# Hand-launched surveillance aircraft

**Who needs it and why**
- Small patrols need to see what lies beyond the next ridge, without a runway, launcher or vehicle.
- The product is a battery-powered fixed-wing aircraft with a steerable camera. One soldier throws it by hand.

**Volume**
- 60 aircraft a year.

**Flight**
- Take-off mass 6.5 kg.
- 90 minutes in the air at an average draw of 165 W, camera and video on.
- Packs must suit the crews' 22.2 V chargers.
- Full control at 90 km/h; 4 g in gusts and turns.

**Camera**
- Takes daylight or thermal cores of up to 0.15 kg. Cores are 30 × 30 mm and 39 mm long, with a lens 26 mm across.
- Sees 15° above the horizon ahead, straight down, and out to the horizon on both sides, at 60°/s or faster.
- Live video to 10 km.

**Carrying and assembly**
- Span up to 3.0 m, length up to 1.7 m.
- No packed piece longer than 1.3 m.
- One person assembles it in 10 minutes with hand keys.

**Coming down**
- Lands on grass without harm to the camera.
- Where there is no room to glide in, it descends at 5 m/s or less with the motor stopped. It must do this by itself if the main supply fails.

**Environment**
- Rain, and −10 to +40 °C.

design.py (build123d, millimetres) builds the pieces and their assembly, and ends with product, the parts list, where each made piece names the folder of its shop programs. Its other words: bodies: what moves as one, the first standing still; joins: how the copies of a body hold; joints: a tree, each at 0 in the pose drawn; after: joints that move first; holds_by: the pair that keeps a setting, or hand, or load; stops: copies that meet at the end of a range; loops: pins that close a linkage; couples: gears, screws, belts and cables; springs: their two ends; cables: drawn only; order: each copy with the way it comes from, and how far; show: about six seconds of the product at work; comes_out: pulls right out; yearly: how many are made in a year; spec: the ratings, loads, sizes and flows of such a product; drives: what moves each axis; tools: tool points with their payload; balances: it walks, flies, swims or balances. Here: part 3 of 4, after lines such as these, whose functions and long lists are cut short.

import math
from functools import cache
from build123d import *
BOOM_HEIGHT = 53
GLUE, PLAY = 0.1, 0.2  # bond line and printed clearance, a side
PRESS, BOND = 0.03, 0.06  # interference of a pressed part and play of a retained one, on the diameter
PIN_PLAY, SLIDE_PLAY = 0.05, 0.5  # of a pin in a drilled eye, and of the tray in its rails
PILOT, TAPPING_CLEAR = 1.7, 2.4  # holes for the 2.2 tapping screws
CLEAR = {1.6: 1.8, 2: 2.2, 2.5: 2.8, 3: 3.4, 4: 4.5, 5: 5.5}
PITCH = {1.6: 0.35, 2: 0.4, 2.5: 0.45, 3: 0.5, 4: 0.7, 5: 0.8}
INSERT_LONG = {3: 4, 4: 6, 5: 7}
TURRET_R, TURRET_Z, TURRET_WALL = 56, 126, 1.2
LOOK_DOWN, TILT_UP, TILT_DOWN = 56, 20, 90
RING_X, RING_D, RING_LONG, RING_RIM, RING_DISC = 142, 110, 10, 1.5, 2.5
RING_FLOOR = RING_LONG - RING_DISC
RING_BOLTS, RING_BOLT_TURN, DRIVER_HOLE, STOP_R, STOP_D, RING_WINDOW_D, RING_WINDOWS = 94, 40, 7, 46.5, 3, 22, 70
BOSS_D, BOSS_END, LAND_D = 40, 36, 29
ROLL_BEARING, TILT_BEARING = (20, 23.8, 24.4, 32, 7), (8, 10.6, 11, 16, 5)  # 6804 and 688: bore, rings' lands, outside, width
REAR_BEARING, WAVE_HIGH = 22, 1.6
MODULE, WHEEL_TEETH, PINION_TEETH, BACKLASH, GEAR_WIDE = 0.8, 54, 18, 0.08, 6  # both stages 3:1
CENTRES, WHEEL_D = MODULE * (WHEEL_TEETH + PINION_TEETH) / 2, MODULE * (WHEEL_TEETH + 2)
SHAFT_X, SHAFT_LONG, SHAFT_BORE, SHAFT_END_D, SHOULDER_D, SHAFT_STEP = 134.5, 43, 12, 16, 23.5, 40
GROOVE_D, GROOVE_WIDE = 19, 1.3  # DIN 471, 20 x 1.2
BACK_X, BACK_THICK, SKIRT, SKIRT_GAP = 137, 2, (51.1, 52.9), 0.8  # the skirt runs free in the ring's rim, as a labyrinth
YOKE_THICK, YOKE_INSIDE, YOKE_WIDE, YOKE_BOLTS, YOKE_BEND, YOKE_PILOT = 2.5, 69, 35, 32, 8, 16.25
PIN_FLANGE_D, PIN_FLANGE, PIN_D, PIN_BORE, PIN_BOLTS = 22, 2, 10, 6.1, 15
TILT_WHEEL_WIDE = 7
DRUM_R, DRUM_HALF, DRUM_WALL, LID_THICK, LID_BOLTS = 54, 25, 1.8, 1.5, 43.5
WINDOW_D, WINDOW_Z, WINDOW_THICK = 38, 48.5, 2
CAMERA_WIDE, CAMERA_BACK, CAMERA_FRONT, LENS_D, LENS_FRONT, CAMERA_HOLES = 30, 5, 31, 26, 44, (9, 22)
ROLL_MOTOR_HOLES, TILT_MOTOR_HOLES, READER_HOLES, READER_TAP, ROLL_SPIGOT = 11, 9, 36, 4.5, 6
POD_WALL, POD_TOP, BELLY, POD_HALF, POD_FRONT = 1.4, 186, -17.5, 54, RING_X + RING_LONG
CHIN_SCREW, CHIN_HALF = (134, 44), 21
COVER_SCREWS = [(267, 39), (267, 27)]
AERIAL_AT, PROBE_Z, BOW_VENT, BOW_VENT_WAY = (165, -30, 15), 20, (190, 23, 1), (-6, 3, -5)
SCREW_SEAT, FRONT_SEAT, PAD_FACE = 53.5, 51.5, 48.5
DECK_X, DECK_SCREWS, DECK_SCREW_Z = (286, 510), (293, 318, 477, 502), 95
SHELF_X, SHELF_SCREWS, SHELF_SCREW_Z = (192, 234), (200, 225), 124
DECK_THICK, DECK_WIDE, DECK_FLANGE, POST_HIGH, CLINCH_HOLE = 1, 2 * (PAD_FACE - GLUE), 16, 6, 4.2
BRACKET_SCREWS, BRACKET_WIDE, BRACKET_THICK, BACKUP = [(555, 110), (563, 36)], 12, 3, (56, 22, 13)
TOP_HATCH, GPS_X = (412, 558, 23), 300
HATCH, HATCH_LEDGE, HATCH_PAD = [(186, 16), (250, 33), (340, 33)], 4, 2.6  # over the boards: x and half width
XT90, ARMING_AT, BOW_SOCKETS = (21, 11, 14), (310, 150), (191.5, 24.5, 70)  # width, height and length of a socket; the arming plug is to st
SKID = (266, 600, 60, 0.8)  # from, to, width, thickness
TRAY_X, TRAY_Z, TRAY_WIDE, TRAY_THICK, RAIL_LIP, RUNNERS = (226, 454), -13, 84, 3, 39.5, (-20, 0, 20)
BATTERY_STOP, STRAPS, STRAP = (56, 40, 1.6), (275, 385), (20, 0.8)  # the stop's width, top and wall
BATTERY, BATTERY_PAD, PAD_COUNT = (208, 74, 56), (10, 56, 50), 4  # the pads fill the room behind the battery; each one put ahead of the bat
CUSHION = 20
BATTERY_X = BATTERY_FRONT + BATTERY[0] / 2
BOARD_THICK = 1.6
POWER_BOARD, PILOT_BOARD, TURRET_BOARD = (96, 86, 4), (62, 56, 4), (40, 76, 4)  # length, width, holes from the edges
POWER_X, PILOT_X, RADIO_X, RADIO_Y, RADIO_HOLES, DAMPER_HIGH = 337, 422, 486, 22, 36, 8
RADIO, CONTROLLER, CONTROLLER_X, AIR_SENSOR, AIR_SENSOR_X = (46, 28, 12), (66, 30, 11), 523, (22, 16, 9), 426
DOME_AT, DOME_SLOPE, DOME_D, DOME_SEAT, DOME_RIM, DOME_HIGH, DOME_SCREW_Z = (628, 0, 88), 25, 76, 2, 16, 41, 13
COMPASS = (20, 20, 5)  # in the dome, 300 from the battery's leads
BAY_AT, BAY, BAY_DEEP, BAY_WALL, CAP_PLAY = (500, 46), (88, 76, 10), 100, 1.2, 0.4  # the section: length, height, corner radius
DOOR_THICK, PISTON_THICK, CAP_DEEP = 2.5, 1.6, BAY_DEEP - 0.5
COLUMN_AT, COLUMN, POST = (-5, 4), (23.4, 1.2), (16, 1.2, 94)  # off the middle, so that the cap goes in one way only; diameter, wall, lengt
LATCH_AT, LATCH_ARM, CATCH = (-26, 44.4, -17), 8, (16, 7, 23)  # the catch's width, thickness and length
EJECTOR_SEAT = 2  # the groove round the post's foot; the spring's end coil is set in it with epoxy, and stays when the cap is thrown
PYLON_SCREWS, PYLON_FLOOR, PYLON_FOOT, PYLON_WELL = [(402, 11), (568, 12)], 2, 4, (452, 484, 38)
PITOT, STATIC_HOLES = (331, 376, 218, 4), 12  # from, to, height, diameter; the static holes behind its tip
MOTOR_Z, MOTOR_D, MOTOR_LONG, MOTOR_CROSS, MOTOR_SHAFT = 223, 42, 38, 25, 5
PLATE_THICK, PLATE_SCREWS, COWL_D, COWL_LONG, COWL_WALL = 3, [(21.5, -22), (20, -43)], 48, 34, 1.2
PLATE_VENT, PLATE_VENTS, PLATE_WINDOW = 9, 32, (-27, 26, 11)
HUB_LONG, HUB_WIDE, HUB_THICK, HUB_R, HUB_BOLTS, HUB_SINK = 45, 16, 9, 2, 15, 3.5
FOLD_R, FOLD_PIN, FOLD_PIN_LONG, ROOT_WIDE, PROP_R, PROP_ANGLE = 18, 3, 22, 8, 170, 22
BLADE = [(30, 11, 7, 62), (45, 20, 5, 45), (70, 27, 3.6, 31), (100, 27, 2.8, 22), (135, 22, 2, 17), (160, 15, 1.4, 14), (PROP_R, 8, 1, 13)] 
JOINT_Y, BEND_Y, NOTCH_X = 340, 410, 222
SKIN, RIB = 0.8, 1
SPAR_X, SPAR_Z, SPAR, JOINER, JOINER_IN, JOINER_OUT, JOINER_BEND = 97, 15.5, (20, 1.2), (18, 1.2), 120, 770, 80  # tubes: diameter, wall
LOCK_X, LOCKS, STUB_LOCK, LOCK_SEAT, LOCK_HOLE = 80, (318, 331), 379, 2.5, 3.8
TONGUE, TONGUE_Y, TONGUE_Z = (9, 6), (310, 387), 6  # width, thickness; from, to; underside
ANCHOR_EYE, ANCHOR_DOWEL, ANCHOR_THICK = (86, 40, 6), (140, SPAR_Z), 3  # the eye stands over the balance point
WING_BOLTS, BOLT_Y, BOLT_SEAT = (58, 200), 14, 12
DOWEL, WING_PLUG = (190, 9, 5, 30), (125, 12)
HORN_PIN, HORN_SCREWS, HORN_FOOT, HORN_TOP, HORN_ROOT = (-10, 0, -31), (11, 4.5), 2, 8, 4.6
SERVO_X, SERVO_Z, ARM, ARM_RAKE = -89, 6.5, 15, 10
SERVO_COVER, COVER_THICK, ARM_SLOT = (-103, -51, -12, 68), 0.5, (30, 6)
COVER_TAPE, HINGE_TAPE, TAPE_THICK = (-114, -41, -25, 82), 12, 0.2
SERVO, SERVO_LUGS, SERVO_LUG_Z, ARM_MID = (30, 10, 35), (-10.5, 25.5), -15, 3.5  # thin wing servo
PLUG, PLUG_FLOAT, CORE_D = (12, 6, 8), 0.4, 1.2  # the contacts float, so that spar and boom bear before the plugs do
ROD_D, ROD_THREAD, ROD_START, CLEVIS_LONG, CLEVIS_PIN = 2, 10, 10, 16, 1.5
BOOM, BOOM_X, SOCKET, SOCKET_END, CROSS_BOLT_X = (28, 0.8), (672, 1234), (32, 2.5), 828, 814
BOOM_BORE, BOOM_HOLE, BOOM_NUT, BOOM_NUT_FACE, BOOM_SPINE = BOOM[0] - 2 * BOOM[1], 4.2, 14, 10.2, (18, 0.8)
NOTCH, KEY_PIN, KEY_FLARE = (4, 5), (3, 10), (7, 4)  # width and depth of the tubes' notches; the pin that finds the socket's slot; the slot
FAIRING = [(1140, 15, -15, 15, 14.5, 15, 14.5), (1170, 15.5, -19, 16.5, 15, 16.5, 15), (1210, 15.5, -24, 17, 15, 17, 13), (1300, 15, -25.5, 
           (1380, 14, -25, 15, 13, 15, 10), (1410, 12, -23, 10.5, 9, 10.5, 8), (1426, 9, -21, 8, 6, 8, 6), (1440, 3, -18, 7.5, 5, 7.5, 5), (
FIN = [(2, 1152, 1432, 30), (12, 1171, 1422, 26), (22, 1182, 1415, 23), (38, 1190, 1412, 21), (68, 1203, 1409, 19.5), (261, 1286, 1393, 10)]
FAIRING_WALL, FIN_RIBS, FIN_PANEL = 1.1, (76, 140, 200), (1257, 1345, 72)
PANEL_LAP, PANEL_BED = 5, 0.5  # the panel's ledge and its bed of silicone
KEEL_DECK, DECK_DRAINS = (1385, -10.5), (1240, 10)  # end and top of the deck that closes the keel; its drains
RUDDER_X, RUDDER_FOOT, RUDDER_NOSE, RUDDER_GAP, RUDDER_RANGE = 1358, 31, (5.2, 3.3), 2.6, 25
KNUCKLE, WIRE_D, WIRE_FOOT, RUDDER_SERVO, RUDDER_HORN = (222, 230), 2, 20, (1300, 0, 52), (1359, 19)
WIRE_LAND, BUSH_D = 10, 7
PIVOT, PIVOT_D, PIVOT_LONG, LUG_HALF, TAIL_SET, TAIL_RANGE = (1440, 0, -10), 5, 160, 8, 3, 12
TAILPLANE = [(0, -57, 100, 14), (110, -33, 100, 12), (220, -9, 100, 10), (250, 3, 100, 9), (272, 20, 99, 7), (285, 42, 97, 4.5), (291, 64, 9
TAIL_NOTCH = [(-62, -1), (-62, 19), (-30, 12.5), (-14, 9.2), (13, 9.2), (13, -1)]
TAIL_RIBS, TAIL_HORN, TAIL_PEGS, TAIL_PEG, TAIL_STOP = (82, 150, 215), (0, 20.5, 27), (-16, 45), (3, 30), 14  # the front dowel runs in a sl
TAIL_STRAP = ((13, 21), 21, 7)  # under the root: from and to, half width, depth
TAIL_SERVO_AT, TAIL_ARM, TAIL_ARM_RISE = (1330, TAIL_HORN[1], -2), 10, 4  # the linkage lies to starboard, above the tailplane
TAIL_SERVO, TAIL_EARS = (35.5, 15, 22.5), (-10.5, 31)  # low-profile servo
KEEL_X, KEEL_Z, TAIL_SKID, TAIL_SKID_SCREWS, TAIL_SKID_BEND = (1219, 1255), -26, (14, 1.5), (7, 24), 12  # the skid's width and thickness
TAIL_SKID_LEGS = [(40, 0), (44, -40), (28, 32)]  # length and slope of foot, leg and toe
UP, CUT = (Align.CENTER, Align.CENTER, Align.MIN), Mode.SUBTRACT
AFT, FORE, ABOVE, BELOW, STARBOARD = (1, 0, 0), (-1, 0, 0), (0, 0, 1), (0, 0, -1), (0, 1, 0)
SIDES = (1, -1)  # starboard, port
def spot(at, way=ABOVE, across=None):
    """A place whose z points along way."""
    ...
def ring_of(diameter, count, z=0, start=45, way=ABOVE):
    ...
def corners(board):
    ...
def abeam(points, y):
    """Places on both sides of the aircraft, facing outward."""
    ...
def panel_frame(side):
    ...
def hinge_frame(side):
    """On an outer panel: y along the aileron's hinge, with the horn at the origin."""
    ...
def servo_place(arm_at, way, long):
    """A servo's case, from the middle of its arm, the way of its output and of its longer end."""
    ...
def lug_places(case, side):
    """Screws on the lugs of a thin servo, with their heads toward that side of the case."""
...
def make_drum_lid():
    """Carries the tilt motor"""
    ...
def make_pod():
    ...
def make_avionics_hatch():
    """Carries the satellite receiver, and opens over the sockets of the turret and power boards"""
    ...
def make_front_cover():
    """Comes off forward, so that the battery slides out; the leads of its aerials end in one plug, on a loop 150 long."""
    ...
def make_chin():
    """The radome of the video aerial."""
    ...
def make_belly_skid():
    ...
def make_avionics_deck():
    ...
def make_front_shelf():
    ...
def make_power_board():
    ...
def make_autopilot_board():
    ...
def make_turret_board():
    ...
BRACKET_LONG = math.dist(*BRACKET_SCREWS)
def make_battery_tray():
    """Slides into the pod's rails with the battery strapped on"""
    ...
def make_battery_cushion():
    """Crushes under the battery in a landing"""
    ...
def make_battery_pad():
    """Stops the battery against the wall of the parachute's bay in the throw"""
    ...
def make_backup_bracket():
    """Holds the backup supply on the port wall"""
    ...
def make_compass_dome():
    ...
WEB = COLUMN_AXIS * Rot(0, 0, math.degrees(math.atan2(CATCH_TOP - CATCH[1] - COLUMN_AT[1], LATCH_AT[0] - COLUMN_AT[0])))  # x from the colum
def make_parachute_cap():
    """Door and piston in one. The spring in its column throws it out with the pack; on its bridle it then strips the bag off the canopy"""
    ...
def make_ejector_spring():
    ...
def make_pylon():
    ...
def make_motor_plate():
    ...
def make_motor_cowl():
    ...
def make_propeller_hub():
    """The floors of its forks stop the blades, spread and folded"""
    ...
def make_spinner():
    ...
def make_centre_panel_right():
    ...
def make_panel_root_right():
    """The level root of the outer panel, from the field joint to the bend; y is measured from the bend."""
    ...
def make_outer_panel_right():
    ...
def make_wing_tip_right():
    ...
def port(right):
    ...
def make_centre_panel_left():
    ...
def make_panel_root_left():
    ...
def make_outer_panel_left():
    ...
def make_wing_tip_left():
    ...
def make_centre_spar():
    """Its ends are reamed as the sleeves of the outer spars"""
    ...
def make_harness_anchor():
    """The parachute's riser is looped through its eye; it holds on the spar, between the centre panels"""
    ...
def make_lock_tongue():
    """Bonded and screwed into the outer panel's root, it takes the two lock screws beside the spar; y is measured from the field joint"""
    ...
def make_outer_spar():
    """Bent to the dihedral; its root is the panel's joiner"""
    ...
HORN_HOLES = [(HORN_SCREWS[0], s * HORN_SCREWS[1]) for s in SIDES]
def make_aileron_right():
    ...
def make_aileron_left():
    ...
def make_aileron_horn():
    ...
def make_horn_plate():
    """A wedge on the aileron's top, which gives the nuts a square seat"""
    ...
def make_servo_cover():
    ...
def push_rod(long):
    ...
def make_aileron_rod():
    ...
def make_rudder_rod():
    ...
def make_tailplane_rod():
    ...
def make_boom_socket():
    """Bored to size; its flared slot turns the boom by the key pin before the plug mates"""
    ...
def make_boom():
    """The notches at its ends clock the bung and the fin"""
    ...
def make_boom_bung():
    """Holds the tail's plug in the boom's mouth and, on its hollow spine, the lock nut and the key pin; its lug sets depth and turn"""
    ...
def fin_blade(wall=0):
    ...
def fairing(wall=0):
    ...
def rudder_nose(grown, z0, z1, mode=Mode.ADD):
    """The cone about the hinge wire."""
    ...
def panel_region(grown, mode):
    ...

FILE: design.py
@cache
def fin_shell():
    boom_axis, top = spot((0, 0, 0), AFT), FIN[-1][0]
    with BuildPart() as inside:
        for z in FIN_RIBS:
            block((1150, 1450), 40, (z, z + RIB))
            bore(6, z - 1, z + 3, *[(x, 0) for x in (1290, 1310, 1330)])
        prism(Plane.XZ, [(1100, -40), (1172, -40), (1172, 8), (1178, 12), (1189, 24), (1194, 42), (1100, 42)], -30, 30)
        block((BOOM_X[1] - 6, BOOM_X[1] + 1.5), 60, (-40, 17))
        block(KEEL_X, TAIL_SKID[0], (-40, -13))
        block((1416, 1460), 60, (-40, 40))
        block((1150, 1450), 40, (top - RIB, top + 5))
        block((RUDDER_X - RUDDER_NOSE[0] - 1.6, 1450), 40, (RUDDER_FOOT - 1.6, top + 5))
        barrel(7, WIRE_FOOT - 2, RUDDER_FOOT, (RUDDER_X, 0))
        barrel(5.6, -25, -2, *FIN_LUGS, *PITCH_LUGS)
    with BuildPart() as shell:
        add(fairing().fuse(fin_blade()))
        block(KEEL_X, TAIL_SKID[0], (KEEL_Z, -15))
        add(fairing(FAIRING_WALL) - inside.part, mode=CUT)
        add(fin_blade(SKIN) - inside.part, mode=CUT)
        bore(BOOM[0] + 2 * GLUE, FAIRING[0][0] - 1, BOOM_X[1], boom_axis)
        bore(BOOM[0] - 6, BOOM_X[1] - 1, BOOM_X[1] + 3, boom_axis)
    return shell.part


def fin_room(grown):
    """The room in the fairing and the fin's root, behind walls that are thicker by grown."""
    root = [streamline(Plane.XY.offset(z), nose, tail, thick, SKIN + grown) for z, nose, tail, thick in eased(FIN, 22) if z < FIN_RIBS[1]]
    return fairing(FAIRING_WALL + grown).fuse(Solid.make_loft(root))


def keel_box():
    """A deck and a wall behind the panel close the keel to a tube, which carries the tailplane past the servos' opening; the panel lies on that wall and on a ledge"""
    (front, back, top), (end, deck) = FIN_PANEL, KEEL_DECK
    with BuildPart() as box:
        block((front - PANEL_LAP, back + PANEL_LAP), (-40, PANEL_LAP - 1), (-40, FIN_RIBS[0] + RIB / 2))
        add(fin_room(PANEL_BED + SKIN), mode=CUT)
        block((BOOM_X[1] + 1, end), 40, (deck - SKIN, deck))
        add(fin_room(-SKIN / 2), mode=Mode.INTERSECT)
    return box.part


def make_fin():
    top, pivot = FIN[-1][0], spot(PIVOT, STARBOARD)
    (front, back, high), deck = FIN_PANEL, KEEL_DECK[1]
    with BuildPart() as recess:
        panel_region(GLUE, Mode.ADD)
        add(fin_room(PANEL_BED), mode=CUT)
    with BuildPart() as cuts:
        block((front + PANEL_LAP, back - PANEL_LAP), (-40, -1), (deck, high - PANEL_LAP))  # the servos' way in
        block((front + PANEL_LAP, back - 1), (-40, -1), (deck, 2 * TAIL_SERVO_AT[2] - deck))
        block((RUDDER_X - RUDDER_GAP, 1450), 40, (RUDDER_FOOT - 0.4, top + 5))
        rudder_nose(0.5, RUDDER_FOOT - 0.4, top + 1)
        block(25, (0, 20), 3.4, RUDDER_SERVO)  # the two servo arms' ways
        block(9, (-15, 5), (-4.5, TAIL_ARM + 3), TAIL_SERVO_AT)
        barrel(4, -6, 1, *SKID_SEATS)
        barrel(4, -40, -20, (KEEL_X[1] + 20, 3))  # drain
        barrel(4, deck - 2 * SKIN, deck + SKIN, *[(DECK_DRAINS[0], s * DECK_DRAINS[1]) for s in SIDES])
        with BuildSketch(Plane.XZ):  # the tailplane's stops
            with BuildLine(mode=Mode.PRIVATE) as swing:
                CenterArc(PIVOT[::2], -TAIL_PEGS[0], 180 - TAIL_STOP, 2 * TAIL_STOP)
            SlotArc(swing.edge(), TAIL_PEG[0] + 2 * PLAY)
        extrude(amount=20, both=True)
        barrel(PILOT, -7, 0, *FIN_LUGS, *PITCH_LUGS)
    with BuildPart() as fin:
        add(fin_shell())
        add(keel_box())
        add(recess.part, mode=CUT)
        add(cuts.part, mode=CUT)
        block((RUDDER_X - RUDDER_NOSE[0] - 0.5, RUDDER_X), 3, KNUCKLE)
        barrel(5, *KNUCKLE, (RUDDER_X, 0))
        barrel(12, -LUG_HALF, LUG_HALF, pivot)
        key_way(BOOM_AT * BOOM_END, NOTCH[0] - PLAY, NOTCH[1] - PLAY, BOOM_BORE / 2 - 0.5, BOOM[0] / 2 + 0.5)
        bore(BUSH_D + GLUE, -20, 20, pivot)
        bore(WIRE_D + GLUE, WIRE_FOOT, top, (RUDDER_X, 0))
    return fin.part


def make_fin_panel():
    """Set in peelable silicone on its ledge, over the two tail servos."""
    with BuildPart() as panel:
        add(fin_shell())
        panel_region(0, Mode.INTERSECT)
    return panel.part


def make_tail_skid():
    """A spring under the keel; it touches the ground before anything else."""
    knees = [(0, 0)]
    for long, slope in TAIL_SKID_LEGS:
        knees.append((knees[-1][0] + long * math.cos(math.radians(slope)), knees[-1][1] + long * math.sin(math.radians(slope))))
    with BuildPart() as skid:
        with BuildLine(Plane.XZ) as path:
            FilletPolyline(*knees, radius=TAIL_SKID_BEND)
        with BuildSketch(Plane.YZ):
            Rectangle(*TAIL_SKID)
        sweep(path=path.line)
        bore(CLEAR[3], -TAIL_SKID[1], TAIL_SKID[1], *[(x, 0) for x in TAIL_SKID_SCREWS])
    return skid.part


def make_rudder():
    top, (horn_x, horn_y), horn_z = FIN[-1][0], RUDDER_HORN, RUDDER_SERVO[2]
    with BuildPart() as rudder:
        add(fin_blade())
        block((RUDDER_X, 1450), 40, (RUDDER_FOOT, top + 1), mode=Mode.INTERSECT)
        rudder_nose(0, RUDDER_FOOT, top)
        add(fin_blade(SKIN) & Solid.make_box(90, 40, top - RIB - 20, Plane((RUDDER_X + 4.6, -20, 20))), mode=CUT)
        prism(Plane.XY, [(RUDDER_X + 1, 4.7), (RUDDER_X + 14, 3.6), (horn_x + 2.3, horn_y + 0.8), (horn_x - 2, horn_y)], horn_z - 1, horn_z + 1)
        prism(Plane.YZ, [(3.9, horn_z - 2.5), (3.9, horn_z + 2.5), (horn_y - 4, horn_z)], RUDDER_X + 0.8, RUDDER_X + 4.4)
        barrel(5, horn_z - 1, horn_z + 1, RUDDER_HORN)
        bore(CLEVIS_PIN + PIN_PLAY, horn_z - 2, horn_z + 2, RUDDER_HORN)
        block((RUDDER_X - 9, RUDDER_X + 3.2), 20, (KNUCKLE[0] - 0.4, KNUCKLE[1] + 0.4), mode=CUT)
        bore(WIRE_D + PIN_PLAY, 0, RUDDER_FOOT + WIRE_LAND, (RUDDER_X, 0))
        bore(WIRE_D + 2 * PLAY, RUDDER_FOOT + WIRE_LAND, top + 1, (RUDDER_X, 0))
    return rudder.part


def make_rudder_wire():
    return push_rod(FIN[-1][0] - WIRE_FOOT)


@cache
def tailplane_half():
    """The starboard half, about its pivot."""
    rows, axis = eased(TAILPLANE, 18), spot((0, 0, 0), STARBOARD)
    pegs = [Pos(x, 0, 0) * axis for x in TAIL_PEGS]
    sections = lambda rows, wall: [streamline(Plane.XZ.offset(-y), nose, tail, thick, wall) for y, nose, tail, thick in rows]
    with BuildPart() as inside:
        for y0, y1 in [(-1, RIB)] + [(y, y + RIB) for y in TAIL_RIBS]:
            block(300, (y0, y1), 40)
            bore(4.5, y0 - 1, y1 + 1, *[spot((x, 0, 0), STARBOARD) for x in (22, 32)])
        prism(Plane.XY, [(x + 1.2 * (x > 0), y + 1.2 * (y > 0)) for x, y in TAIL_NOTCH], -20, 20)
        barrel(PIVOT_D + 2.4, 0, PIVOT_LONG / 2 + 3, axis)
        block(1, (0, PIVOT_LONG / 2 + 3), 30)
        barrel(6.5, -1, TAIL_PEG[1] / 2 + 1, *pegs)
        block((-12, 14), 2, 30, (0, TAIL_HORN[1]))  # carries the horn
    with BuildPart() as half:
        add(Solid.make_loft(sections(rows, 0)))
        block(TAIL_STRAP[0], (0, TAIL_STRAP[1]), (-TAIL_STRAP[2], 0))
        add(Solid.make_loft(sections(rows[:-3], SKIN)) - inside.part, mode=CUT)
        prism(Plane.XY, TAIL_NOTCH, -20, 20, CUT)
        bore(PIVOT_D + GLUE, 0, PIVOT_LONG / 2 + 4, axis)
        bore(TAIL_PEG[0] + GLUE, -1, TAIL_PEG[1] / 2 + 2, *pegs)
        bore(4.5, 0, TAIL_RIBS[0] + RIB + 1, spot((-26, 0, 0), STARBOARD))  # the powder's way out of the cell ahead of the spar
    return half.part


def make_tailplane_right():
    x, y, z = TAIL_HORN
    pin = spot(TAIL_HORN, STARBOARD)
    with BuildPart() as right:
        add(tailplane_half())
        prism(Plane.XZ, [(-11, 5.5), (13, 5), (x + 2.3, z), (x - 2.3, z)], -y - 1, -y + 1)
        barrel(5, -1, 1, pin)
        bore(CLEVIS_PIN + PIN_PLAY, -2, 2, pin)
    return right.part


def make_tailplane_left():
    return port(tailplane_half())


def make_tailplane_spar():
    with BuildPart() as spar:
        barrel(PIVOT_D, -PIVOT_LONG / 2, PIVOT_LONG / 2)
    return spar.part


# ---------------------------------------------------------------- bought parts

def shank(d, long, top=0):
    tip = 0.6 * PITCH[d]
    return [(d / 2, top), (d / 2, tip - long), (d / 2 - tip, -long), (0, -long)]


def key_socket(across, top, deep):
    with BuildSketch(Plane.XY.offset(top)) as socket:
        RegularPolygon(across / 2, 6, major_radius=False)
    extrude(socket.sketch, -deep, mode=CUT)


@cache
def button_screw(d, long):
    with BuildPart() as screw:
        turn([(0, 0.55 * d), (0.42 * d, 0.55 * d), (0.74 * d, 0.36 * d), (0.95 * d, 0.09 * d), (0.95 * d, 0)] + shank(d, long))
        key_socket({2.5: 1.5, 3: 2, 4: 2.5, 5: 3}[d], 0.55 * d, 0.35 * d)
    return screw.part


@cache
def cap_screw(d, long):
    head, key = {1.6: (3, 1.5), 2: (3.8, 1.5), 3: (5.5, 2.5)}[d]
    with BuildPart() as screw:
        turn([(0, d), (head / 2 - d / 10, d), (head / 2, 0.9 * d), (head / 2, 0)] + shank(d, long))
        key_socket(key, d, d / 2)
    return screw.part


def countersunk_screw(d, long):
    with BuildPart() as screw:
        turn([(0, 0), (1.12 * d, 0)] + shank(d, long, -0.62 * d))
        key_socket(2, 0, 1.3)
    return screw.part


@cache
def tapping_screw(long):
    with BuildPart() as screw:
        turn([(0, 1.8), (1.4, 1.8), (2.1, 1), (2.1, 0), (1.1, 0), (1.1, 1.8 - long), (0.2, -long), (0, -long)])
        block(2.2, 0.5, (0.9, 2), Pos(), Rot(0, 0, 90), mode=CUT)
    return screw.part


def hexagon_nut(d, across, high):
    with BuildPart() as nut:
        with BuildSketch():
            RegularPolygon(across / 2, 6, major_radius=False)
            Circle(d / 2, mode=CUT)
        extrude(amount=high)
    return nut.part


def lock_nut(d, across, high, top):
    with BuildPart() as nut:
        add(hexagon_nut(d, across, high))
        add(sleeve(d, 0.9 * across, high, top))
    return nut.part


@cache
def sleeve(inside, outside, z0, z1):
    with BuildPart() as ring:
        barrel(outside, z0, z1)
        bore(inside, z0, z1)
    return ring.part


def insert(d):
    return sleeve(d, d + 1, -INSERT_LONG[d], 0)


def inner_ring(size):
    return sleeve(size[0], size[1], 0, size[4])


def outer_ring(size):
    return sleeve(size[2], size[3], 0, size[4])


@cache
def dowel(d, long):
    with BuildPart() as pin:
        barrel(d, 0, long)
        chamfer(pin.edges().filter_by(GeomType.CIRCLE), d / 10)
    return pin.part


def cable_bush(bore_d, wall, long):
    """A nylon liner, bonded into a hollow shaft up to its flange."""
    with BuildPart() as bush:
        barrel(bore_d - GLUE, -long, 0)
        barrel(bore_d + 2.4, 0, 0.8)
        bore(bore_d - 2 * wall, -long, 0.8)
    return bush.part


def make_clinch_nut():
    with BuildPart() as nut:
        turn([(1.5, -0.9), (CLINCH_HOLE / 2, -0.9), (CLINCH_HOLE / 2, 0), (3.15, 0), (3.15, 1.5), (1.5, 1.5)])
    return nut.part


def make_wave_washer():
    rise, turns = (WAVE_HIGH - 0.4) / 2, [math.radians(10 * k) for k in range(36)]
    rims = [Edge.make_spline([(r * math.cos(a), r * math.sin(a), rise + rise * math.cos(3 * a)) for a in turns], periodic=True) for r in (13.2, 15.8)]
    with BuildPart() as washer:
        extrude(Face.make_surface_from_curves(*rims), 0.4, dir=ABOVE)
    return washer.part


def make_circlip():
    r = GROOVE_D / 2
    with BuildPart() as clip:
        with BuildSketch():
            with Locations((0, 0.5)):
                Circle(r + 2.1)
            with Locations((0, -r - 1.2)):
                Rectangle(11.6, 6)
            Circle(r + 4, mode=Mode.INTERSECT)
            Circle(r, mode=CUT)
            Rectangle(3.6, 20, align=(Align.CENTER, Align.MAX), mode=CUT)
            with Locations((-3.8, -10.9), (3.8, -10.9)):
                Circle(1, mode=CUT)
        extrude(amount=1.2)
    return clip.part


def make_roll_encoder():
    with BuildPart() as reader:
        barrel(BOSS_D - 0.4, 0, 1.6)
        block((-16, -11), 9, (1.6, 5))  # socket
        bore(14, 0, 1.6)
        bore(CLEAR[2], 0, 1.6, *ring_of(READER_HOLES, 2, start=90))
    return reader.part


def make_roll_motor():
    with BuildPart() as motor:
        turn([(0, 2), (2.95, 2), (2.95, 0), (8, 0), (8, -17), (7.7, -17), (7.7, -38), (8, -38), (8, -44), (0, -44)])
        bore(3.06, -5, 2)
        bore(2, -3.5, 0, *[(0, s * ROLL_MOTOR_HOLES / 2) for s in SIDES])
    return motor.part


def make_tilt_motor():
    with BuildPart() as motor:
        block(12, 10, (-9, 0))
        with BuildSketch(Plane.XY.offset(-9)):
            Circle(6)
            Rectangle(13, 10, mode=Mode.INTERSECT)
        extrude(amount=-15)
        barrel(5, -26, -24)
        block(12, 10, (-27, -26))  # encoder
        barrel(7.6, -32, -27)
        barrel(4, 0, 0.8)
        bore(3.06, -5, 1)
        bore(1.6, -2, 0, *[(s * TILT_MOTOR_HOLES / 2, 0) for s in SIDES])
    return motor.part


def motor_shaft(long):
    with BuildPart() as shaft:
        barrel(3, -4.9, long)
        block(4, (1, 2), (2.5, long), mode=CUT)
    return shaft.part


def make_pinion():
    """Slid on and retained; the shaft's flat carries the torque."""
    with BuildPart() as pinion:
        extrude(tooth_outline(PINION_TEETH), GEAR_WIDE, dir=ABOVE)
        with BuildSketch():
            Circle((3 + BOND / 2) / 2)
            with Locations((0, 2)):
                Rectangle(4, 2, mode=CUT)
        extrude(amount=GEAR_WIDE, mode=CUT)
    return pinion.part


def make_camera():
    with BuildPart() as camera:
        block(CAMERA_WIDE, CAMERA_WIDE, (CAMERA_BACK + 5, CAMERA_FRONT))
        fillet(camera.edges().filter_by(Axis.Z), 2)
        block(CAMERA_WIDE - 2, CAMERA_WIDE - 2, (CAMERA_BACK + 2, CAMERA_BACK + 3.6))  # its board
        block(20, 20, (CAMERA_BACK + 3, CAMERA_BACK + 6))
        block(10, 4, (CAMERA_BACK, CAMERA_BACK + 2))
        turn([(0, CAMERA_FRONT), (LENS_D / 2, CAMERA_FRONT), (LENS_D / 2, LENS_FRONT), (LENS_D / 2 - 3, LENS_FRONT), (LENS_D / 2 - 4, LENS_FRONT - 2), (0, LENS_FRONT - 1)])
        bore(2.5, CAMERA_WIDE / 2 - DRUM_HALF - 7, 0, *CAMERA_SCREWS)
    return camera.part


def module(size, holes=(), radius=2):
    """A boxed unit that stands on z = 0."""
    with BuildPart() as case:
        with BuildSketch():
            RectangleRounded(size[0], size[1], radius)
        extrude(amount=size[2])
        chamfer(case.edges().group_by(Axis.Z)[-1], min(1, size[2] / 5))
        if holes:
            bore(3, 0, 5, *holes)
    return case.part


def finned(size, holes=()):
    with BuildPart() as case:
        add(module(size, holes))
        block(size[0] - 8, 1.8, (size[2] - 3, size[2]), *[(0, y) for y in range(-10, 11, 4)], mode=CUT)
    return case.part


def make_receiver():
    with BuildPart() as puck:
        barrel(40, 0, 12)
        fillet(puck.edges().group_by(Axis.Z)[-1], 1.8)
    return puck.part


def make_damper():
    with BuildPart() as damper:
        turn([(0, DAMPER_HIGH), (4, DAMPER_HIGH), (4, DAMPER_HIGH - 1), (3.4, DAMPER_HIGH / 2), (4, 1), (4, 0)] + shank(3, 6))
        bore(3, DAMPER_HIGH - 4, DAMPER_HIGH)
    return damper.part


def make_strap():
    with BuildPart() as strap:
        for grown, mode in ((STRAP[1], Mode.ADD), (0, CUT)):
            block(STRAP[0], BATTERY[1] + 2 * grown, (-CUSHION - TRAY_THICK - grown, BATTERY[2] + grown), mode=mode)
    return strap.part


def plug(wide, high, long, nose, play=-BOND / 2):
    """It mates along z at z = 0; a rib keys it. Without play it holds by friction."""
    with BuildPart() as male:
        block(wide, high, (-long, 0))
        block(wide - 3 - 2 * play, high - 3 - 2 * play, (0, nose))
        chamfer(male.edges().group_by(Axis.Z)[-1], 0.6)
        block(2 - 2 * max(play, 0), (0, high / 2 - 0.7 - max(play, 0)), (0, nose - 1))
    return male.part


def socket(wide, high, long, nose):
    with BuildPart() as female:
        block(wide, high, (0, long))
        block(wide - 3, high - 3, (0, nose + 0.3), mode=CUT)
        block(2, (0, high / 2 - 0.7), (0, nose + 0.3), mode=CUT)
    return female.part


def make_aerial_base():
    with BuildPart() as base:
        turn([(0, 6), (2, 6), (2, 0), (3.3, 0), (3.3, -21), (2.5, -22), (0, -22)])
        bore(2, -22, -17)
    return base.part

def make_aerial_whip():
    with BuildPart() as whip:
        with BuildLine(Plane.XZ) as path:
            Line((0, -17), (0, -24))
            RadiusArc((0, -24), (-5, -42), 34.9)
        with BuildSketch(Plane.XY.offset(-17)):
            Circle(1)
        sweep(path=path.line)
    return whip.part


def make_parachute():
    """As packed in its bag, which is laid round the cap's column and falls off it outside the bay."""
    with BuildPart() as pack:
        slab(BAY, PISTON_THICK - CAP_DEEP, -DOOR_THICK, grown=-CAP_PLAY - PLAY)
        bore(COLUMN[0], -BAY_DEEP, 0, COLUMN_AXIS)
        block((0, BAY[0]), COLUMN[0], (-BAY_DEEP, 0), WEB, mode=CUT)
    return pack.part


def make_pitot_tube():
    """Pitot-static probe, with a nipple for each hose."""
    long = PITOT[1] - PITOT[0]
    with BuildPart() as probe:
        barrel(PITOT[3], 0, long)
        fillet(probe.edges().group_by(Axis.Z)[0], 1)
        bore(1.6, 0, 8)
        bore(0.6, PITOT[3] / 2 - 0.5, PITOT[3], *[Rot(0, 0, t) * spot((0, 0, STATIC_HOLES), AFT) for t in range(0, 360, 90)])
        for s, nipple in zip(SIDES, (9, 5)):
            barrel(1.5, long, long + nipple, (s * 1.2, 0))
    return probe.part


def make_blade_pin():
    """A bolt with a ground shank, which slides into the hub's reamed ears."""
    with BuildPart() as bolt:
        r = (FOLD_PIN - 0.02) / 2
        turn([(0, 3), (2.45, 3), (2.75, 2.7), (2.75, 0), (r, 0), (r, 0.5 - HUB_WIDE)] + shank(FOLD_PIN, FOLD_PIN_LONG, 0.5 - HUB_WIDE))
        key_socket(2.5, 3, 1.5)
    return bolt.part


def make_servo():
    long, thick, high = SERVO
    with BuildPart() as case:
        block((-long / 4, long * 3 / 4), thick, (-high, 0))
        chamfer(case.edges().filter_by(Axis.Z), 0.8)
        with BuildSketch(Plane.XZ):
            with Locations((sum(SERVO_LUGS) / 2, SERVO_LUG_Z)):
                SlotCenterToCenter(SERVO_LUGS[1] - SERVO_LUGS[0], 5.2)
        extrude(amount=1, both=True)
        bore(TAPPING_CLEAR, -3, 0, *lug_places(Pos(), 1))
        bore(5.06, -4, 0)
    return case.part


def make_tail_servo():
    long, wide, high = TAIL_SERVO
    with BuildPart() as case:
        block((-wide / 2, long - wide / 2), wide, (-high, 0))
        block((TAIL_EARS[0] - 2.6, TAIL_EARS[1] + 2.6), wide - 3, (-6.5, -4.5))
        bore(TAPPING_CLEAR, -7, 0, *[(x, 0) for x in TAIL_EARS])
        bore(5.06, -4, 0)
    return case.part


@cache
def servo_arm(reach, rise=0):
    """The output spline with its arm and screw."""
    mid = ARM_MID + rise
    with BuildPart() as arm:
        barrel(5, -3.9, 1)
        barrel(7.6, 0.4, mid + 1)
        prism(Plane.XY, [(0, -3.4), (reach, -2.2), (reach, 2.2), (0, 3.4)], mid - 1, mid + 1)
        barrel(4.6, mid - 1, mid + 1, (reach, 0))
        barrel(4, mid + 1, mid + 1.6)
        bore(CLEVIS_PIN + PIN_PLAY, mid - 2, mid + 2, (reach, 0))
    return arm.part


def make_clevis():
    with BuildPart() as clevis:
        barrel(4.4, 8, CLEVIS_LONG, spot((0, 0, 0), AFT))
        block((0, 9.5), 3.6, 5)
        barrel(3.6, -2.5, 2.5)
        block((-3, 7), 6, 2.2, mode=CUT)
        bore(CLEVIS_PIN - 0.01, -3, 3)
        bore(ROD_D, 7, CLEVIS_LONG, spot((0, 0, 0), AFT))
    return clevis.part


def make_hinge_tape():
    with BuildPart() as tape:
        block(HINGE_TAPE, AILERON_Y[1] - AILERON_Y[0], (-TAPE_THICK, 0))
    return tape.part


def make_cover_tape():
    x0, x1, y0, y1 = SERVO_COVER
    with BuildPart() as tape:
        block(COVER_TAPE[:2], COVER_TAPE[2:], TAPE_THICK)
        block((x0 + 2.5, x1 - 2.5), (y0 + 2.5, y1 - 2.5), 1, mode=CUT)
    return tape.part


def make_motor_stator():
    with BuildPart() as stator:
        barrel(36, 0, 5)
        bore(PLATE_VENT, 0, 5, *ring_of(PLATE_VENTS + 4, 4))
        barrel(13, 5, 30)
        barrel(35, 8, 28)
        block((8, 18), 1.5, (8, 28), *[Rot(0, 0, 30 * k) for k in range(12)], mode=CUT)
        bore(MOTOR_SHAFT + 0.06, 0, 30)
        bore(3, 0, 5, *ring_of(MOTOR_CROSS, 4, start=0))
    return stator.part


def make_motor_bell():
    r, top = MOTOR_D / 2, MOTOR_LONG - 2.5
    with BuildPart() as bell:
        turn([(0, 0.5), (2.5, 0.5), (2.5, 30.1), (11, 30.1), (11, top - 2), (17.8, top - 2), (17.8, 6), (r, 6), (r, top - 1), (r - 1, top), (11, top), (11, MOTOR_LONG),
              (2.5, MOTOR_LONG), (2.5, MOTOR_LONG + 17), (0, MOTOR_LONG + 17)])
        bore(5.5, top - 3, top, *ring_of(29, 6, start=30))
        bore(3, MOTOR_LONG - 6, MOTOR_LONG, *ring_of(HUB_BOLTS, 2, start=0))
    return bell.part


def make_blade():
    """About its folding pin; the heel of its root is the stop."""
    stop, across = HUB_THICK / 2, spot((0, 0, 0), STARBOARD)
    with BuildPart() as blade:
        for r, chord, thick, angle in BLADE:
            with BuildSketch(Plane.YZ.offset(r - FOLD_R)):
                Ellipse(chord / 2, thick / 2, rotation=angle)
        loft()
        barrel(6.6, -ROOT_WIDE / 2, ROOT_WIDE / 2, across)
        block((0, BLADE[0][0] - FOLD_R + 1), ROOT_WIDE, 6.6)
        barrel(2 * stop, -2.4, 2.4, across)
        block((0, 9), 4.8, 2 * stop)
        block((-stop, 0), 4.8, (-stop, 0))
        bore(FOLD_PIN + 0.06, -5, 5, across)
    return blade.part


def make_bush():
    with BuildPart() as bush:
        turn([(PIVOT_D / 2 + 0.02, 1), (5.5, 1), (5.5, 0), (BUSH_D / 2, 0), (BUSH_D / 2, -3.5), (3.2, -4), (PIVOT_D / 2 + 0.02, -4)])
    return bush.part


# ---------------------------------------------------------------- assembly

def fit(piece, *places):
    return [AIR * place * piece for place in places]


def along_roll(z, *places):
    return [ROLL * Pos(0, 0, z) * p for p in places or [Pos()]]


def both(place):
    return [place(side) for side in SIDES]


def within(frames, places):
    return [frame * place for frame in frames for place in places]


def outer(side):
    return WING * panel_frame(side)


def hinge(side):
    return outer(side) * hinge_frame(side)


def flipped(side, z):
    """A flat piece at an aileron servo: the port one is the starboard one turned over."""
    return hinge(side) * Pos(0, 0, z) * Rot(90 - 90 * side, 0, 0)


def clinch_places(screws, z):
    return [p * Rot(180, 0, 0) for p in abeam([(x, z) for x in screws], DECK_WIDE / 2 - DECK_THICK)]


def rod_place(frame, link, long):
    way = (link[1] - link[0]).normalized()
    return frame * spot((link[0] + link[1]) / 2 - way * long / 2, way)


DECK, SHELF = Pos(DECK_MID, 0, DECK_TOP), Pos(SHELF_MID, 0, SHELF_TOP)
POST_TOP = POST_HIGH - DECK_THICK
POWER_AT, PILOT_AT, TURRET_BOARD_AT = Pos(POWER_X, 0, DECK_TOP + POST_TOP), Pos(PILOT_X, 0, DECK_TOP + DAMPER_HIGH), SHELF * Pos(0, 0, POST_TOP)
POSTS = [DECK * Pos(x, y, 0) for x, y in DECK_POSTS] + [SHELF * Pos(x, y, 0) for x, y in corners(TURRET_BOARD)]
DAMPERS = [DECK * Pos(x, y, 0) for x, y in DECK_DAMPERS]
UNDER = spot((0, 0, -DECK_THICK), BELOW)
BATTERY_AT = Pos(BATTERY_X, 0, TRAY_Z + TRAY_THICK + CUSHION)
BATTERY_PADS = [BATTERY_AT * spot((BATTERY[0] / 2 + k * BATTERY_PAD[0], 0, BATTERY_PAD[2] / 2), AFT, ABOVE) for k in range(PAD_COUNT)]
BRACKET = spot((BRACKET_SCREWS[0][0], -PAD_FACE, BRACKET_SCREWS[0][1]), STARBOARD, (BRACKET_SCREWS[1][0] - BRACKET_SCREWS[0][0], 0, BRACKET_SCREWS[1][1] - BRACKET_SCREWS[0][1]))
BACKUP_AT = BRACKET * Pos(BRACKET_LONG / 2, 0, BRACKET_THICK)
EJECTOR = CHUTE * COLUMN_AXIS * Pos(0, 0, -BAY_DEEP - EJECTOR_SEAT)
YOKE = spot((BACK_X, 0, TURRET_Z), FORE, ABOVE)
ROLL_MOTOR = ROLL * spot((CENTRES, 0, POD_FRONT), BELOW, AFT)
ROLL_PINION = ROLL_MOTOR * Rot(0, 0, 180 / PINION_TEETH)
TILT_PINION = spot((CAMERA * TILT_MOTOR).position, STARBOARD, AFT) * Rot(0, 0, 180 + 180 / PINION_TEETH - LOOK_DOWN * (1 + WHEEL_TEETH / PINION_TEETH))
TILT_PINS = both(lambda s: spot((TURRET_R, s * (YOKE_INSIDE / 2 + YOKE_THICK + PIN_FLANGE), TURRET_Z), (0, -s, 0), AFT))
TILT_BEARINGS = [p * Pos(0, 0, PIN_SHOULDER) for p in TILT_PINS]
ROLL_BEARINGS = along_roll(RING_X + RING_FLOOR) + along_roll(RING_X + REAR_BEARING)
MOTOR = FIREWALL * Pos(0, 0, PLATE_THICK)
BELL = MOTOR * Rot(0, 0, -PROP_ANGLE)
HUB = BELL * Pos(0, 0, MOTOR_LONG)
BLADES = [HUB * Rot(0, 0, turn) * Pos(FOLD_R, 0, HUB_THICK / 2) for turn in (0, 180)]
SIGNAL_PLUGS = both(lambda s: WING * seat_plug(s)) + both(lambda s: WING * joint_plug(s)) + [BOOM_PLUG]
LINKS = [(hinge(1), AILERON_LINK, STARBOARD), (hinge(-1), AILERON_LINK, STARBOARD), (Pos(), RUDDER_LINK, ABOVE), (Pos(), PITCH_LINK, STARBOARD)]
CLEVISES = [frame * spot(a, axis, b - a) for frame, link, axis in LINKS for a, b in (link, link[::-1])]
WING_LUGS = [p for s in SIDES for p in lug_places(hinge(s) * wing_servo(s), -s)]
ANCHOR = WING * Pos(0, ANCHOR_THICK / 2, 0) * Location(Plane.XZ)
SKID_AT = Pos(KEEL_X[0], 0, KEEL_Z - TAIL_SKID[1] / 2)
RADIO_TAPS = [(s * RADIO_HOLES / 2, 0) for s in SIDES]

if __name__ == "__main__":
    assembly = Compound(children=[
        *fit(make_pod(), Pos()),  # Pod
        *fit(make_front_cover(), Pos()),  # Front cover
        *fit(make_chin(), Pos()),  # Chin
        *fit(make_belly_skid(), Pos((SKID[0] + SKID[1]) / 2, 0, BELLY - SKID[3])),  # Belly skid
        *fit(insert(3), *abeam(COVER_SCREWS, POD_HALF - POD_WALL - GLUE)),  # Cover insert
        *fit(button_screw(3, 6), *abeam(COVER_SCREWS, POD_HALF)),  # Cover screw
        *fit(tapping_screw(9.5), *abeam([CHIN_SCREW], CHIN_HALF)),  # Chin screw
        *fit(countersunk_screw(3, 8), *SIDE_SCREWS),  # Side screw
        *fit(make_aerial_base(), Pos(*AERIAL_AT)),  # Aerial base
        *fit(make_aerial_whip(), Pos(*AERIAL_AT)),  # Aerial whip
        *fit(dowel(3, 20), spot((AERIAL_AT[0] - 24, AERIAL_AT[1], PROBE_Z), AFT)),  # Air probe
        *fit(module((20, 24, 4)), spot((CHIN_SCREW[0] + 7, 0, CHIN_SCREW[1] - 3), BELOW, AFT)),  # Video aerial
        *fit(make_avionics_hatch(), Pos()),  # Avionics hatch
        *fit(insert(3), *within(HATCH_SEATS, [Pos(0, 0, -HATCH_PAD)])),  # Hatch insert
        *fit(button_screw(3, 8), *HATCH_SEATS),  # Hatch screw
        *fit(make_receiver(), Pos(GPS_X, 0, POD_TOP - 10)),  # Satellite receiver
        *fit(make_compass_dome(), DOME),  # Compass dome
        *fit(tapping_screw(6.5), *within([DOME], DOME_SCREWS)),  # Dome screw
        *fit(module(COMPASS), DOME * Pos(0, 0, DOME_SEAT)),  # Compass
        *fit(socket(*XT90, 8), ARMING_PLUG, BATTERY_PLUG),  # Power socket
        *fit(plug(*XT90[:2], 25, 8), ARMING_PLUG),  # Arming plug
        *fit(plug(*XT90[:2], 20, 8), BATTERY_PLUG),  # Battery plug
        *fit(socket(*XT90, 6), COVER_PLUG),  # Cover socket
        *fit(plug(*XT90, 6), COVER_PLUG),  # Cover plug
        *fit(make_battery_tray(), Pos(sum(TRAY_X) / 2, 0, TRAY_Z)),  # Battery tray
        *fit(make_battery_cushion(), Pos(sum(TRAY_X) / 2, 0, TRAY_Z + TRAY_THICK)),  # Battery cushion
        *fit(module(BATTERY, radius=4), BATTERY_AT),  # Battery
        *fit(make_battery_pad(), *BATTERY_PADS),  # Battery pad
        *fit(make_strap(), *[BATTERY_AT * Pos(x - BATTERY_X, 0, 0) for x in STRAPS]),  # Battery strap
        *fit(make_avionics_deck(), DECK),  # Avionics deck
        *fit(make_front_shelf(), SHELF),  # Front shelf
        *fit(make_clinch_nut(), *clinch_places(DECK_SCREWS, DECK_SCREW_Z), *clinch_places(SHELF_SCREWS, SHELF_SCREW_Z)),  # Clinch nut
        *fit(sleeve(3, CLINCH_HOLE, 0, POST_HIGH), *within(POSTS, [Pos(0, 0, -DECK_THICK)])),  # Standoff
        *fit(make_power_board(), POWER_AT),  # Power board
        *fit(make_autopilot_board(), PILOT_AT),  # Autopilot board
        *fit(make_turret_board(), TURRET_BOARD_AT),  # Turret board
        *fit(button_screw(3, 5), *within(POSTS, [Pos(0, 0, POST_TOP + BOARD_THICK)]), *within(DAMPERS, [Pos(0, 0, DAMPER_HIGH + BOARD_THICK)])),  # Board screw
        *fit(make_damper(), *DAMPERS),  # Damper
        *fit(hexagon_nut(3, 5.5, 2.4), *within(DAMPERS, [UNDER])),  # Damper nut
        *fit(module(RADIO, RADIO_TAPS), Pos(RADIO_X, -RADIO_Y, DECK_TOP)),  # Command radio
        *fit(finned(RADIO, RADIO_TAPS), Pos(RADIO_X, RADIO_Y, DECK_TOP)),  # Video transmitter
        *fit(button_screw(3, 5), *[DECK * Pos(x, y, 0) * UNDER for x, y in DECK_RADIOS]),  # Radio screw
        *fit(make_backup_bracket(), BRACKET),  # Backup bracket
        *fit(module(BACKUP), BACKUP_AT),  # Backup supply
        *fit(make_parachute(), CHUTE),  # Parachute
        *fit(make_ejector_spring(), EJECTOR),  # Ejector spring
        *fit(make_parachute_cap(), CHUTE),  # Parachute cap
        *fit(make_roll_ring(), *along_roll(RING_X)),  # Roll ring
        *fit(insert(3), *along_roll(POD_FRONT, *RING_SCREWS)),  # Ring insert
        *fit(button_screw(3, 8), *along_roll(RING_X + RING_FLOOR, *RING_SCREWS)),  # Ring screw
        *fit(dowel(STOP_D, RING_LONG), *along_roll(RING_X, Pos(-STOP_R, 0, 0))),  # Stop pin
        *fit(outer_ring(ROLL_BEARING), *ROLL_BEARINGS),  # Roll bearing outer ring
        *fit(inner_ring(ROLL_BEARING), *ROLL_BEARINGS),  # Roll bearing inner ring
        *fit(make_wave_washer(), *along_roll(RING_X + RING_SEATS[1])),  # Wave washer
        *fit(make_roll_shaft(), *along_roll(SHAFT_X)),  # Roll shaft
        *fit(make_circlip(), *along_roll(SHAFT_X + GROOVE)),  # Circlip
        *fit(cable_bush(SHAFT_BORE, 1, SHAFT_LONG), *along_roll(SHAFT_X, Rot(180, 0, 0))),  # Shaft bush
        *fit(sleeve(SHAFT_END_D + BOND, 28, 0, 2.8), *along_roll(SHAFT_X + SHAFT_STEP)),  # Roll encoder ring
        *fit(make_roll_encoder(), *along_roll(RING_X + BOSS_END)),  # Roll encoder
        *fit(cap_screw(2, 5), *along_roll(RING_X + BOSS_END + 1.6, *ring_of(READER_HOLES, 2, start=90))),  # Encoder screw
        *fit(make_roll_motor(), ROLL_MOTOR),  # Roll motor
        *fit(motor_shaft(12), ROLL_PINION),  # Roll motor shaft
        *fit(cap_screw(2, 5), *both(lambda s: ROLL_MOTOR * Pos(0, s * ROLL_MOTOR_HOLES / 2, RING_DISC))),  # Roll motor screw
        *fit(make_pinion(), ROLL_PINION * Pos(0, 0, 6), TILT_PINION * Pos(0, 0, 4)),  # Pinion
        *fit(make_turret_back(), ROLL),  # Turret back
        *fit(make_yoke(), YOKE),  # Yoke
        *fit(button_screw(2.5, 10), YOKE * STOP_SCREW),  # Tilt stop
        *fit(button_screw(3, 10), *along_roll(BACK_X - YOKE_THICK, *ring_of(YOKE_BOLTS, 4, way=BELOW))),  # Yoke screw
        *fit(make_tilt_pin(), *TILT_PINS),  # Tilt pin
        *fit(button_screw(2.5, 12), *within(TILT_PINS[:1], ring_of(PIN_BOLTS, 2, start=0, way=BELOW))),  # Wheel screw
        *fit(button_screw(2.5, 5), *within(TILT_PINS[1:], ring_of(PIN_BOLTS, 2, start=0, way=BELOW))),  # Pin screw
        *fit(make_tilt_wheel(), spot((TURRET_R, YOKE_INSIDE / 2 - TILT_WHEEL_WIDE, TURRET_Z), STARBOARD, AFT)),  # Tilt wheel
        *fit(dowel(6, 2), TILT_PINS[0] * Pos(0, 0, PIN_LONG - 2)),  # Tilt magnet
        *fit(cable_bush(PIN_BORE, 0.4, PIN_LONG), TILT_PINS[1] * Rot(180, 0, 0)),  # Pin bush
        *fit(outer_ring(TILT_BEARING), *TILT_BEARINGS),  # Tilt bearing outer ring
        *fit(inner_ring(TILT_BEARING), *TILT_BEARINGS),  # Tilt bearing inner ring
        *fit(make_camera_drum(), CAMERA),  # Camera drum
        *fit(make_drum_lid(), CAMERA),  # Drum lid
        *fit(tapping_screw(9.5), *within([CAMERA], LID_SCREWS)),  # Lid screw
        *fit(module((WINDOW_D, WINDOW_D, WINDOW_THICK), radius=WINDOW_D / 2 - 0.01), CAMERA * Pos(0, 0, WINDOW_Z)),  # Window
        *fit(make_camera(), CAMERA),  # Camera
        *fit(button_screw(2.5, 16), *within([CAMERA], CAMERA_SCREWS)),  # Camera screw
        *fit(make_tilt_motor(), CAMERA * TILT_MOTOR),  # Tilt motor
        *fit(motor_shaft(10), TILT_PINION),  # Tilt motor shaft
        *fit(cap_screw(1.6, 3), *both(lambda s: CAMERA * TILT_MOTOR * Pos(s * TILT_MOTOR_HOLES / 2, 0, LID_THICK))),  # Tilt motor screw
        *fit(module((17, 17, 2.5)), CAMERA * spot((0, DRUM_HALF - TILT_BEARING[4] - 1.5, 0), (0, -1, 0), AFT)),  # Tilt encoder
        *fit(make_turret_shell(), ROLL),  # Turret shell
        *fit(tapping_screw(6.5), *within([ROLL], SHELL_SCREWS)),  # Shell screw
        *fit(make_pylon(), Pos()),  # Pylon
        *fit(insert(4), *PYLON_FEET),  # Pylon insert
        *fit(button_screw(4, 10), *within(PYLON_FEET, [Pos(0, 0, PYLON_FOOT)])),  # Pylon screw
        *fit(make_pitot_tube(), spot((PITOT[0], 0, PITOT[2]), AFT, ABOVE)),  # Pitot tube
        *fit(module(AIR_SENSOR), Pos(AIR_SENSOR_X, 0, POD_TOP + PYLON_FLOOR)),  # Airspeed sensor
        *fit(finned(CONTROLLER), Pos(CONTROLLER_X, 0, POD_TOP + PYLON_FLOOR)),  # Motor controller
        *fit(make_motor_plate(), FIREWALL),  # Motor plate
        *fit(make_motor_cowl(), MOTOR),  # Motor cowl
        *fit(insert(3), *within([FIREWALL], PLATE_HOLES)),  # Plate insert
        *fit(button_screw(3, 10), *within([MOTOR * Pos(0, 0, POD_WALL)], PLATE_HOLES)),  # Plate screw
        *fit(make_motor_stator(), MOTOR),  # Motor stator
        *fit(make_motor_bell(), BELL),  # Motor bell
        *fit(cap_screw(3, 8), *within([FIREWALL], ring_of(MOTOR_CROSS, 4, start=0, way=BELOW))),  # Motor screw
        *fit(make_propeller_hub(), HUB),  # Propeller hub
        *fit(cap_screw(3, 10), *within([HUB], ring_of(HUB_BOLTS, 2, HUB_THICK - HUB_SINK, 0))),  # Hub screw
        *fit(make_spinner(), HUB * Pos(0, 0, HUB_THICK)),  # Spinner
        *fit(make_blade(), *BLADES),  # Blade
        *fit(make_blade_pin(), *within(BLADES, [spot((0, HUB_WIDE / 2, 0), STARBOARD)])),  # Blade pin
        *fit(lock_nut(3, 5.5, 2.4, 4), *within(BLADES, [spot((0, -HUB_WIDE / 2, 0), (0, -1, 0), AFT)])),  # Blade nut
        *fit(make_centre_panel_right(), WING),  # Centre panel right
        *fit(make_centre_panel_left(), WING),  # Centre panel left
        *fit(make_centre_spar(), WING * spot((SPAR_X, 0, SPAR_Z), STARBOARD, ABOVE)),  # Centre spar
        *fit(insert(5), *[WING * Pos(x, s * BOLT_Y, 0) for x in WING_BOLTS for s in SIDES]),  # Wing insert
        *fit(button_screw(5, 20), *[WING * Pos(x, s * BOLT_Y, BOLT_SEAT) for x in WING_BOLTS for s in SIDES]),  # Wing bolt
        *fit(make_harness_anchor(), ANCHOR),  # Harness anchor
        *fit(make_lock_tongue(), *both(lambda s: WING * Pos(LOCK_X, s * JOINT_Y, TONGUE_Z) * Rot(0, 0, 90 - 90 * s))),  # Lock tongue
        *fit(button_screw(3, 10), *[WING * spot((LOCK_X, s * y, LOCK_SEAT), BELOW) for s in SIDES for y in LOCKS]),  # Lock screw
        *fit(make_panel_root_right(), WING * Pos(0, BEND_Y, 0)),  # Panel root right
        *fit(make_panel_root_left(), WING * Pos(0, -BEND_Y, 0)),  # Panel root left
        *fit(make_outer_panel_right(), outer(1)),  # Outer panel right
        *fit(make_outer_panel_left(), outer(-1)),  # Outer panel left
        *fit(make_wing_tip_right(), outer(1)),  # Wing tip right
        *fit(make_wing_tip_left(), outer(-1)),  # Wing tip left
        *fit(make_outer_spar(), *both(lambda s: WING * spot((SPAR_X, s * (JOINT_Y - JOINER_IN), SPAR_Z), ABOVE, (0, s, 0)))),  # Outer spar
        *fit(button_screw(4, 10), *both(lambda s: WING * spot((LOCK_X, s * STUB_LOCK, LOCK_SEAT), BELOW))),  # Spar screw
        *fit(dowel(*DOWEL[2:]), *[WING * spot((x, y - DOWEL[3] / 2, z), STARBOARD) for x, y, z in [*both(lambda s: (DOWEL[0], s * JOINT_Y, DOWEL[1])), (ANCHOR_DOWEL[0], 0, ANCHOR_DOWEL[1])]]),  # Panel dowel
        *fit(plug(*PLUG, 5, PLUG_FLOAT), *SIGNAL_PLUGS),  # Signal plug
        *fit(socket(*PLUG[:2], 9, 5), *SIGNAL_PLUGS),  # Signal socket
        *fit(make_aileron_right(), hinge(1)),  # Aileron right
        *fit(make_aileron_left(), hinge(-1)),  # Aileron left
        *fit(make_hinge_tape(), *both(lambda s: hinge(s) * Pos(0, s * sum(AILERON_Y) / 2, 0))),  # Hinge tape
        *fit(make_aileron_horn(), *both(hinge)),  # Aileron horn
        *fit(make_horn_plate(), *both(hinge)),  # Horn plate
        *fit(cap_screw(2, 12), *within(both(hinge), [spot((x, y, -HORN_FOOT), BELOW) for x, y in HORN_HOLES])),  # Horn screw
        *fit(hexagon_nut(2, 4, 1.6), *within(both(hinge), [Pos(x, y, HORN_TOP) for x, y in HORN_HOLES])),  # Horn nut
        *fit(make_servo_cover(), *both(lambda s: flipped(s, COVER_THICK / 2))),  # Servo cover
        *fit(make_cover_tape(), *both(lambda s: flipped(s, -TAPE_THICK / 2))),  # Cover tape
        *fit(make_servo(), *both(lambda s: hinge(s) * wing_servo(s)), FIN_SERVO, LATCH_SERVO),  # Servo
        *fit(servo_arm(ARM), *both(lambda s: hinge(s) * servo_place((SERVO_X, 0, SERVO_Z), (0, -s, 0), ARM_WAY)), servo_place(RUDDER_SERVO, ABOVE, STARBOARD)),  # Servo arm
        *fit(servo_arm(LATCH_ARM), CHUTE * servo_place(LATCH_AT, ABOVE, (0, -1, 0))),  # Latch arm
        *fit(make_tail_servo(), PITCH_SERVO),  # Tailplane servo
        *fit(servo_arm(TAIL_ARM, TAIL_ARM_RISE), PITCH_SERVO * Rot(0, 0, 90)),  # Tailplane servo arm
        *fit(tapping_screw(6.5), *WING_LUGS, *FIN_LUGS, *LATCH_LUGS, *PITCH_LUGS),  # Servo screw
        *fit(make_clevis(), *CLEVISES),  # Clevis
        *fit(dowel(CLEVIS_PIN, 5), *within(CLEVISES, [Pos(0, 0, -2.5)])),  # Clevis pin
        *fit(hexagon_nut(2, 4, 1.6), *within(CLEVISES, [spot((CLEVIS_LONG, 0, 0), AFT, STARBOARD)])),  # Rod nut
        *fit(make_aileron_rod(), *both(lambda s: rod_place(hinge(s), AILERON_LINK, AILERON_ROD))),  # Aileron rod
        *fit(make_rudder_rod(), rod_place(Pos(), RUDDER_LINK, RUDDER_ROD)),  # Rudder rod
        *fit(make_tailplane_rod(), rod_place(Pos(), PITCH_LINK, PITCH_ROD)),  # Tailplane rod
        *fit(make_boom_socket(), BOOM_AT),  # Boom socket
        *fit(make_boom(), BOOM_AT),  # Boom
        *fit(make_boom_bung(), BOOM_AT),  # Boom bung

        *fit(dowel(*KEY_PIN), Pos(CROSS_BOLT_X, 0, SOCKET[0] / 2 - KEY_PIN[1])),  # Key pin
        *fit(lock_nut(4, 7, 3.2, 5), Pos(CROSS_BOLT_X, 0, -BOOM_NUT_FACE)),  # Boom nut
        *fit(button_screw(4, 12), spot((CROSS_BOLT_X, 0, -SOCKET[0] / 2), BELOW)),  # Boom screw
        *fit(make_fin(), Pos()),  # Fin
        *fit(make_fin_panel(), Pos()),  # Fin panel
        *fit(make_tail_skid(), SKID_AT),  # Tail skid
        *fit(insert(3), *SKID_SEATS),  # Skid insert
        *fit(button_screw(3, 6), *within(SKID_SEATS, [Pos(0, 0, TAIL_SKID[1])])),  # Skid screw
        *fit(make_rudder(), Pos()),  # Rudder
        *fit(make_rudder_wire(), Pos(RUDDER_X, 0, WIRE_FOOT)),  # Rudder wire
        *fit(make_bush(), *both(lambda s: Pos(*PIVOT) * spot((0, s * LUG_HALF, 0), (0, s, 0)))),  # Pivot bush
        *fit(make_tailplane_spar(), TAIL * spot((0, 0, 0), STARBOARD)),  # Tailplane spar
        *fit(make_tailplane_right(), TAIL),  # Tailplane right
        *fit(make_tailplane_left(), TAIL),  # Tailplane left
        *fit(dowel(*TAIL_PEG), *[TAIL * spot((x, -TAIL_PEG[1] / 2, 0), STARBOARD) for x in TAIL_PEGS]),  # Tailplane dowel
    ])


# ---------------------------------------------------------------- product

def names(text):
    """Copies from a list such as "Pod, Ring screw-1:4, Servo-3"."""
    out = []
    for item in text.split(", "):
        piece, _, run = item.partition("-")
        first, _, last = (run or "1").partition(":")
        out += [f"{piece}-{k}" for k in range(int(first), int(last or first) + 1)]
    return out


def point(frame=Pos(), x=0, y=0, z=0):
    return [round(v, 3) for v in (AIR * frame * Pos(x, y, z)).position]


def way(frame, x, y, z):
    return [round(v, 6) for v in (frame * Pos(x, y, z)).position - frame.position]


def made(name, material="PA12", finish="light grey paint", **more):
    return {name: {"folder": name.lower().replace(" ", "_"), "material": material, "finish": finish, **more}}


def unit(name, material, finish, grams, **more):
    return {"bought": name, "material": material, "finish": finish, "grams": grams, **more}


def thread(d, start, end, male=False):
    return {"male": male, "d": d, "pitch": PITCH[d], "from": list(start), "to": list(end)}


def taps(d, places, z0, z1):
    return [thread(d, (p * Pos(0, 0, z0)).position, (p * Pos(0, 0, z1)).position) for p in places]


def rod_threads(long):
    return [thread(ROD_D, (0, 0, 0), (0, 0, ROD_THREAD), True), thread(ROD_D, (0, 0, long), (0, 0, long - ROD_THREAD), True)]


def joined(kind, *pairs):
    """Each copy of the first list to the second, or one to one if both are lists."""
    return [[a, b, kind] for first, second in pairs for a, b in zip(names(first), names(second) * len(names(first)))]


def put(text, direction=None, travel=20, **more):
    step = {"put": [text] if text[0] == "@" else names(text), **more}
    return step | {"from": list(direction), "travel": travel} if direction else step


def group(name, *steps):
    return {"group": name, "steps": list(steps)}


def each_at(piece, first, places, travel=15):
    """Screws or inserts, each from the way that its head faces."""
    return [put(f"{piece}-{first + k}", way(p, 0, 0, 1), travel) for k, p in enumerate(places)]


def pivot(name, on, moves, frame, axis, reach=None, **more):
    return {"name": name, "type": "hinge", "on": on, "moves": moves, "at": point(frame), "axis": way(frame, *axis), **({"range": list(reach)} if reach else {}), **more}


def cable(d, finish, *stations):
    """Stations are points of the airframe, or (body, point); the cable runs through them on an even curve."""
    stations = [s if isinstance(s[0], str) else ("airframe", s) for s in stations]
    points = [Vector(*p) + (0, 0, BOOM_HEIGHT) for _, p in stations]
    legs = [(b - a).normalized() for a, b in zip(points, points[1:])]
    ways = [legs[0], *((a + b).normalized() for a, b in zip(legs, legs[1:])), legs[-1]]
    return {"d": d, "finish": finish, "through": [[body, [round(v, 2) for v in p], [round(v, 3) for v in w]] for (body, _), p, w in zip(stations, points, ways)]}
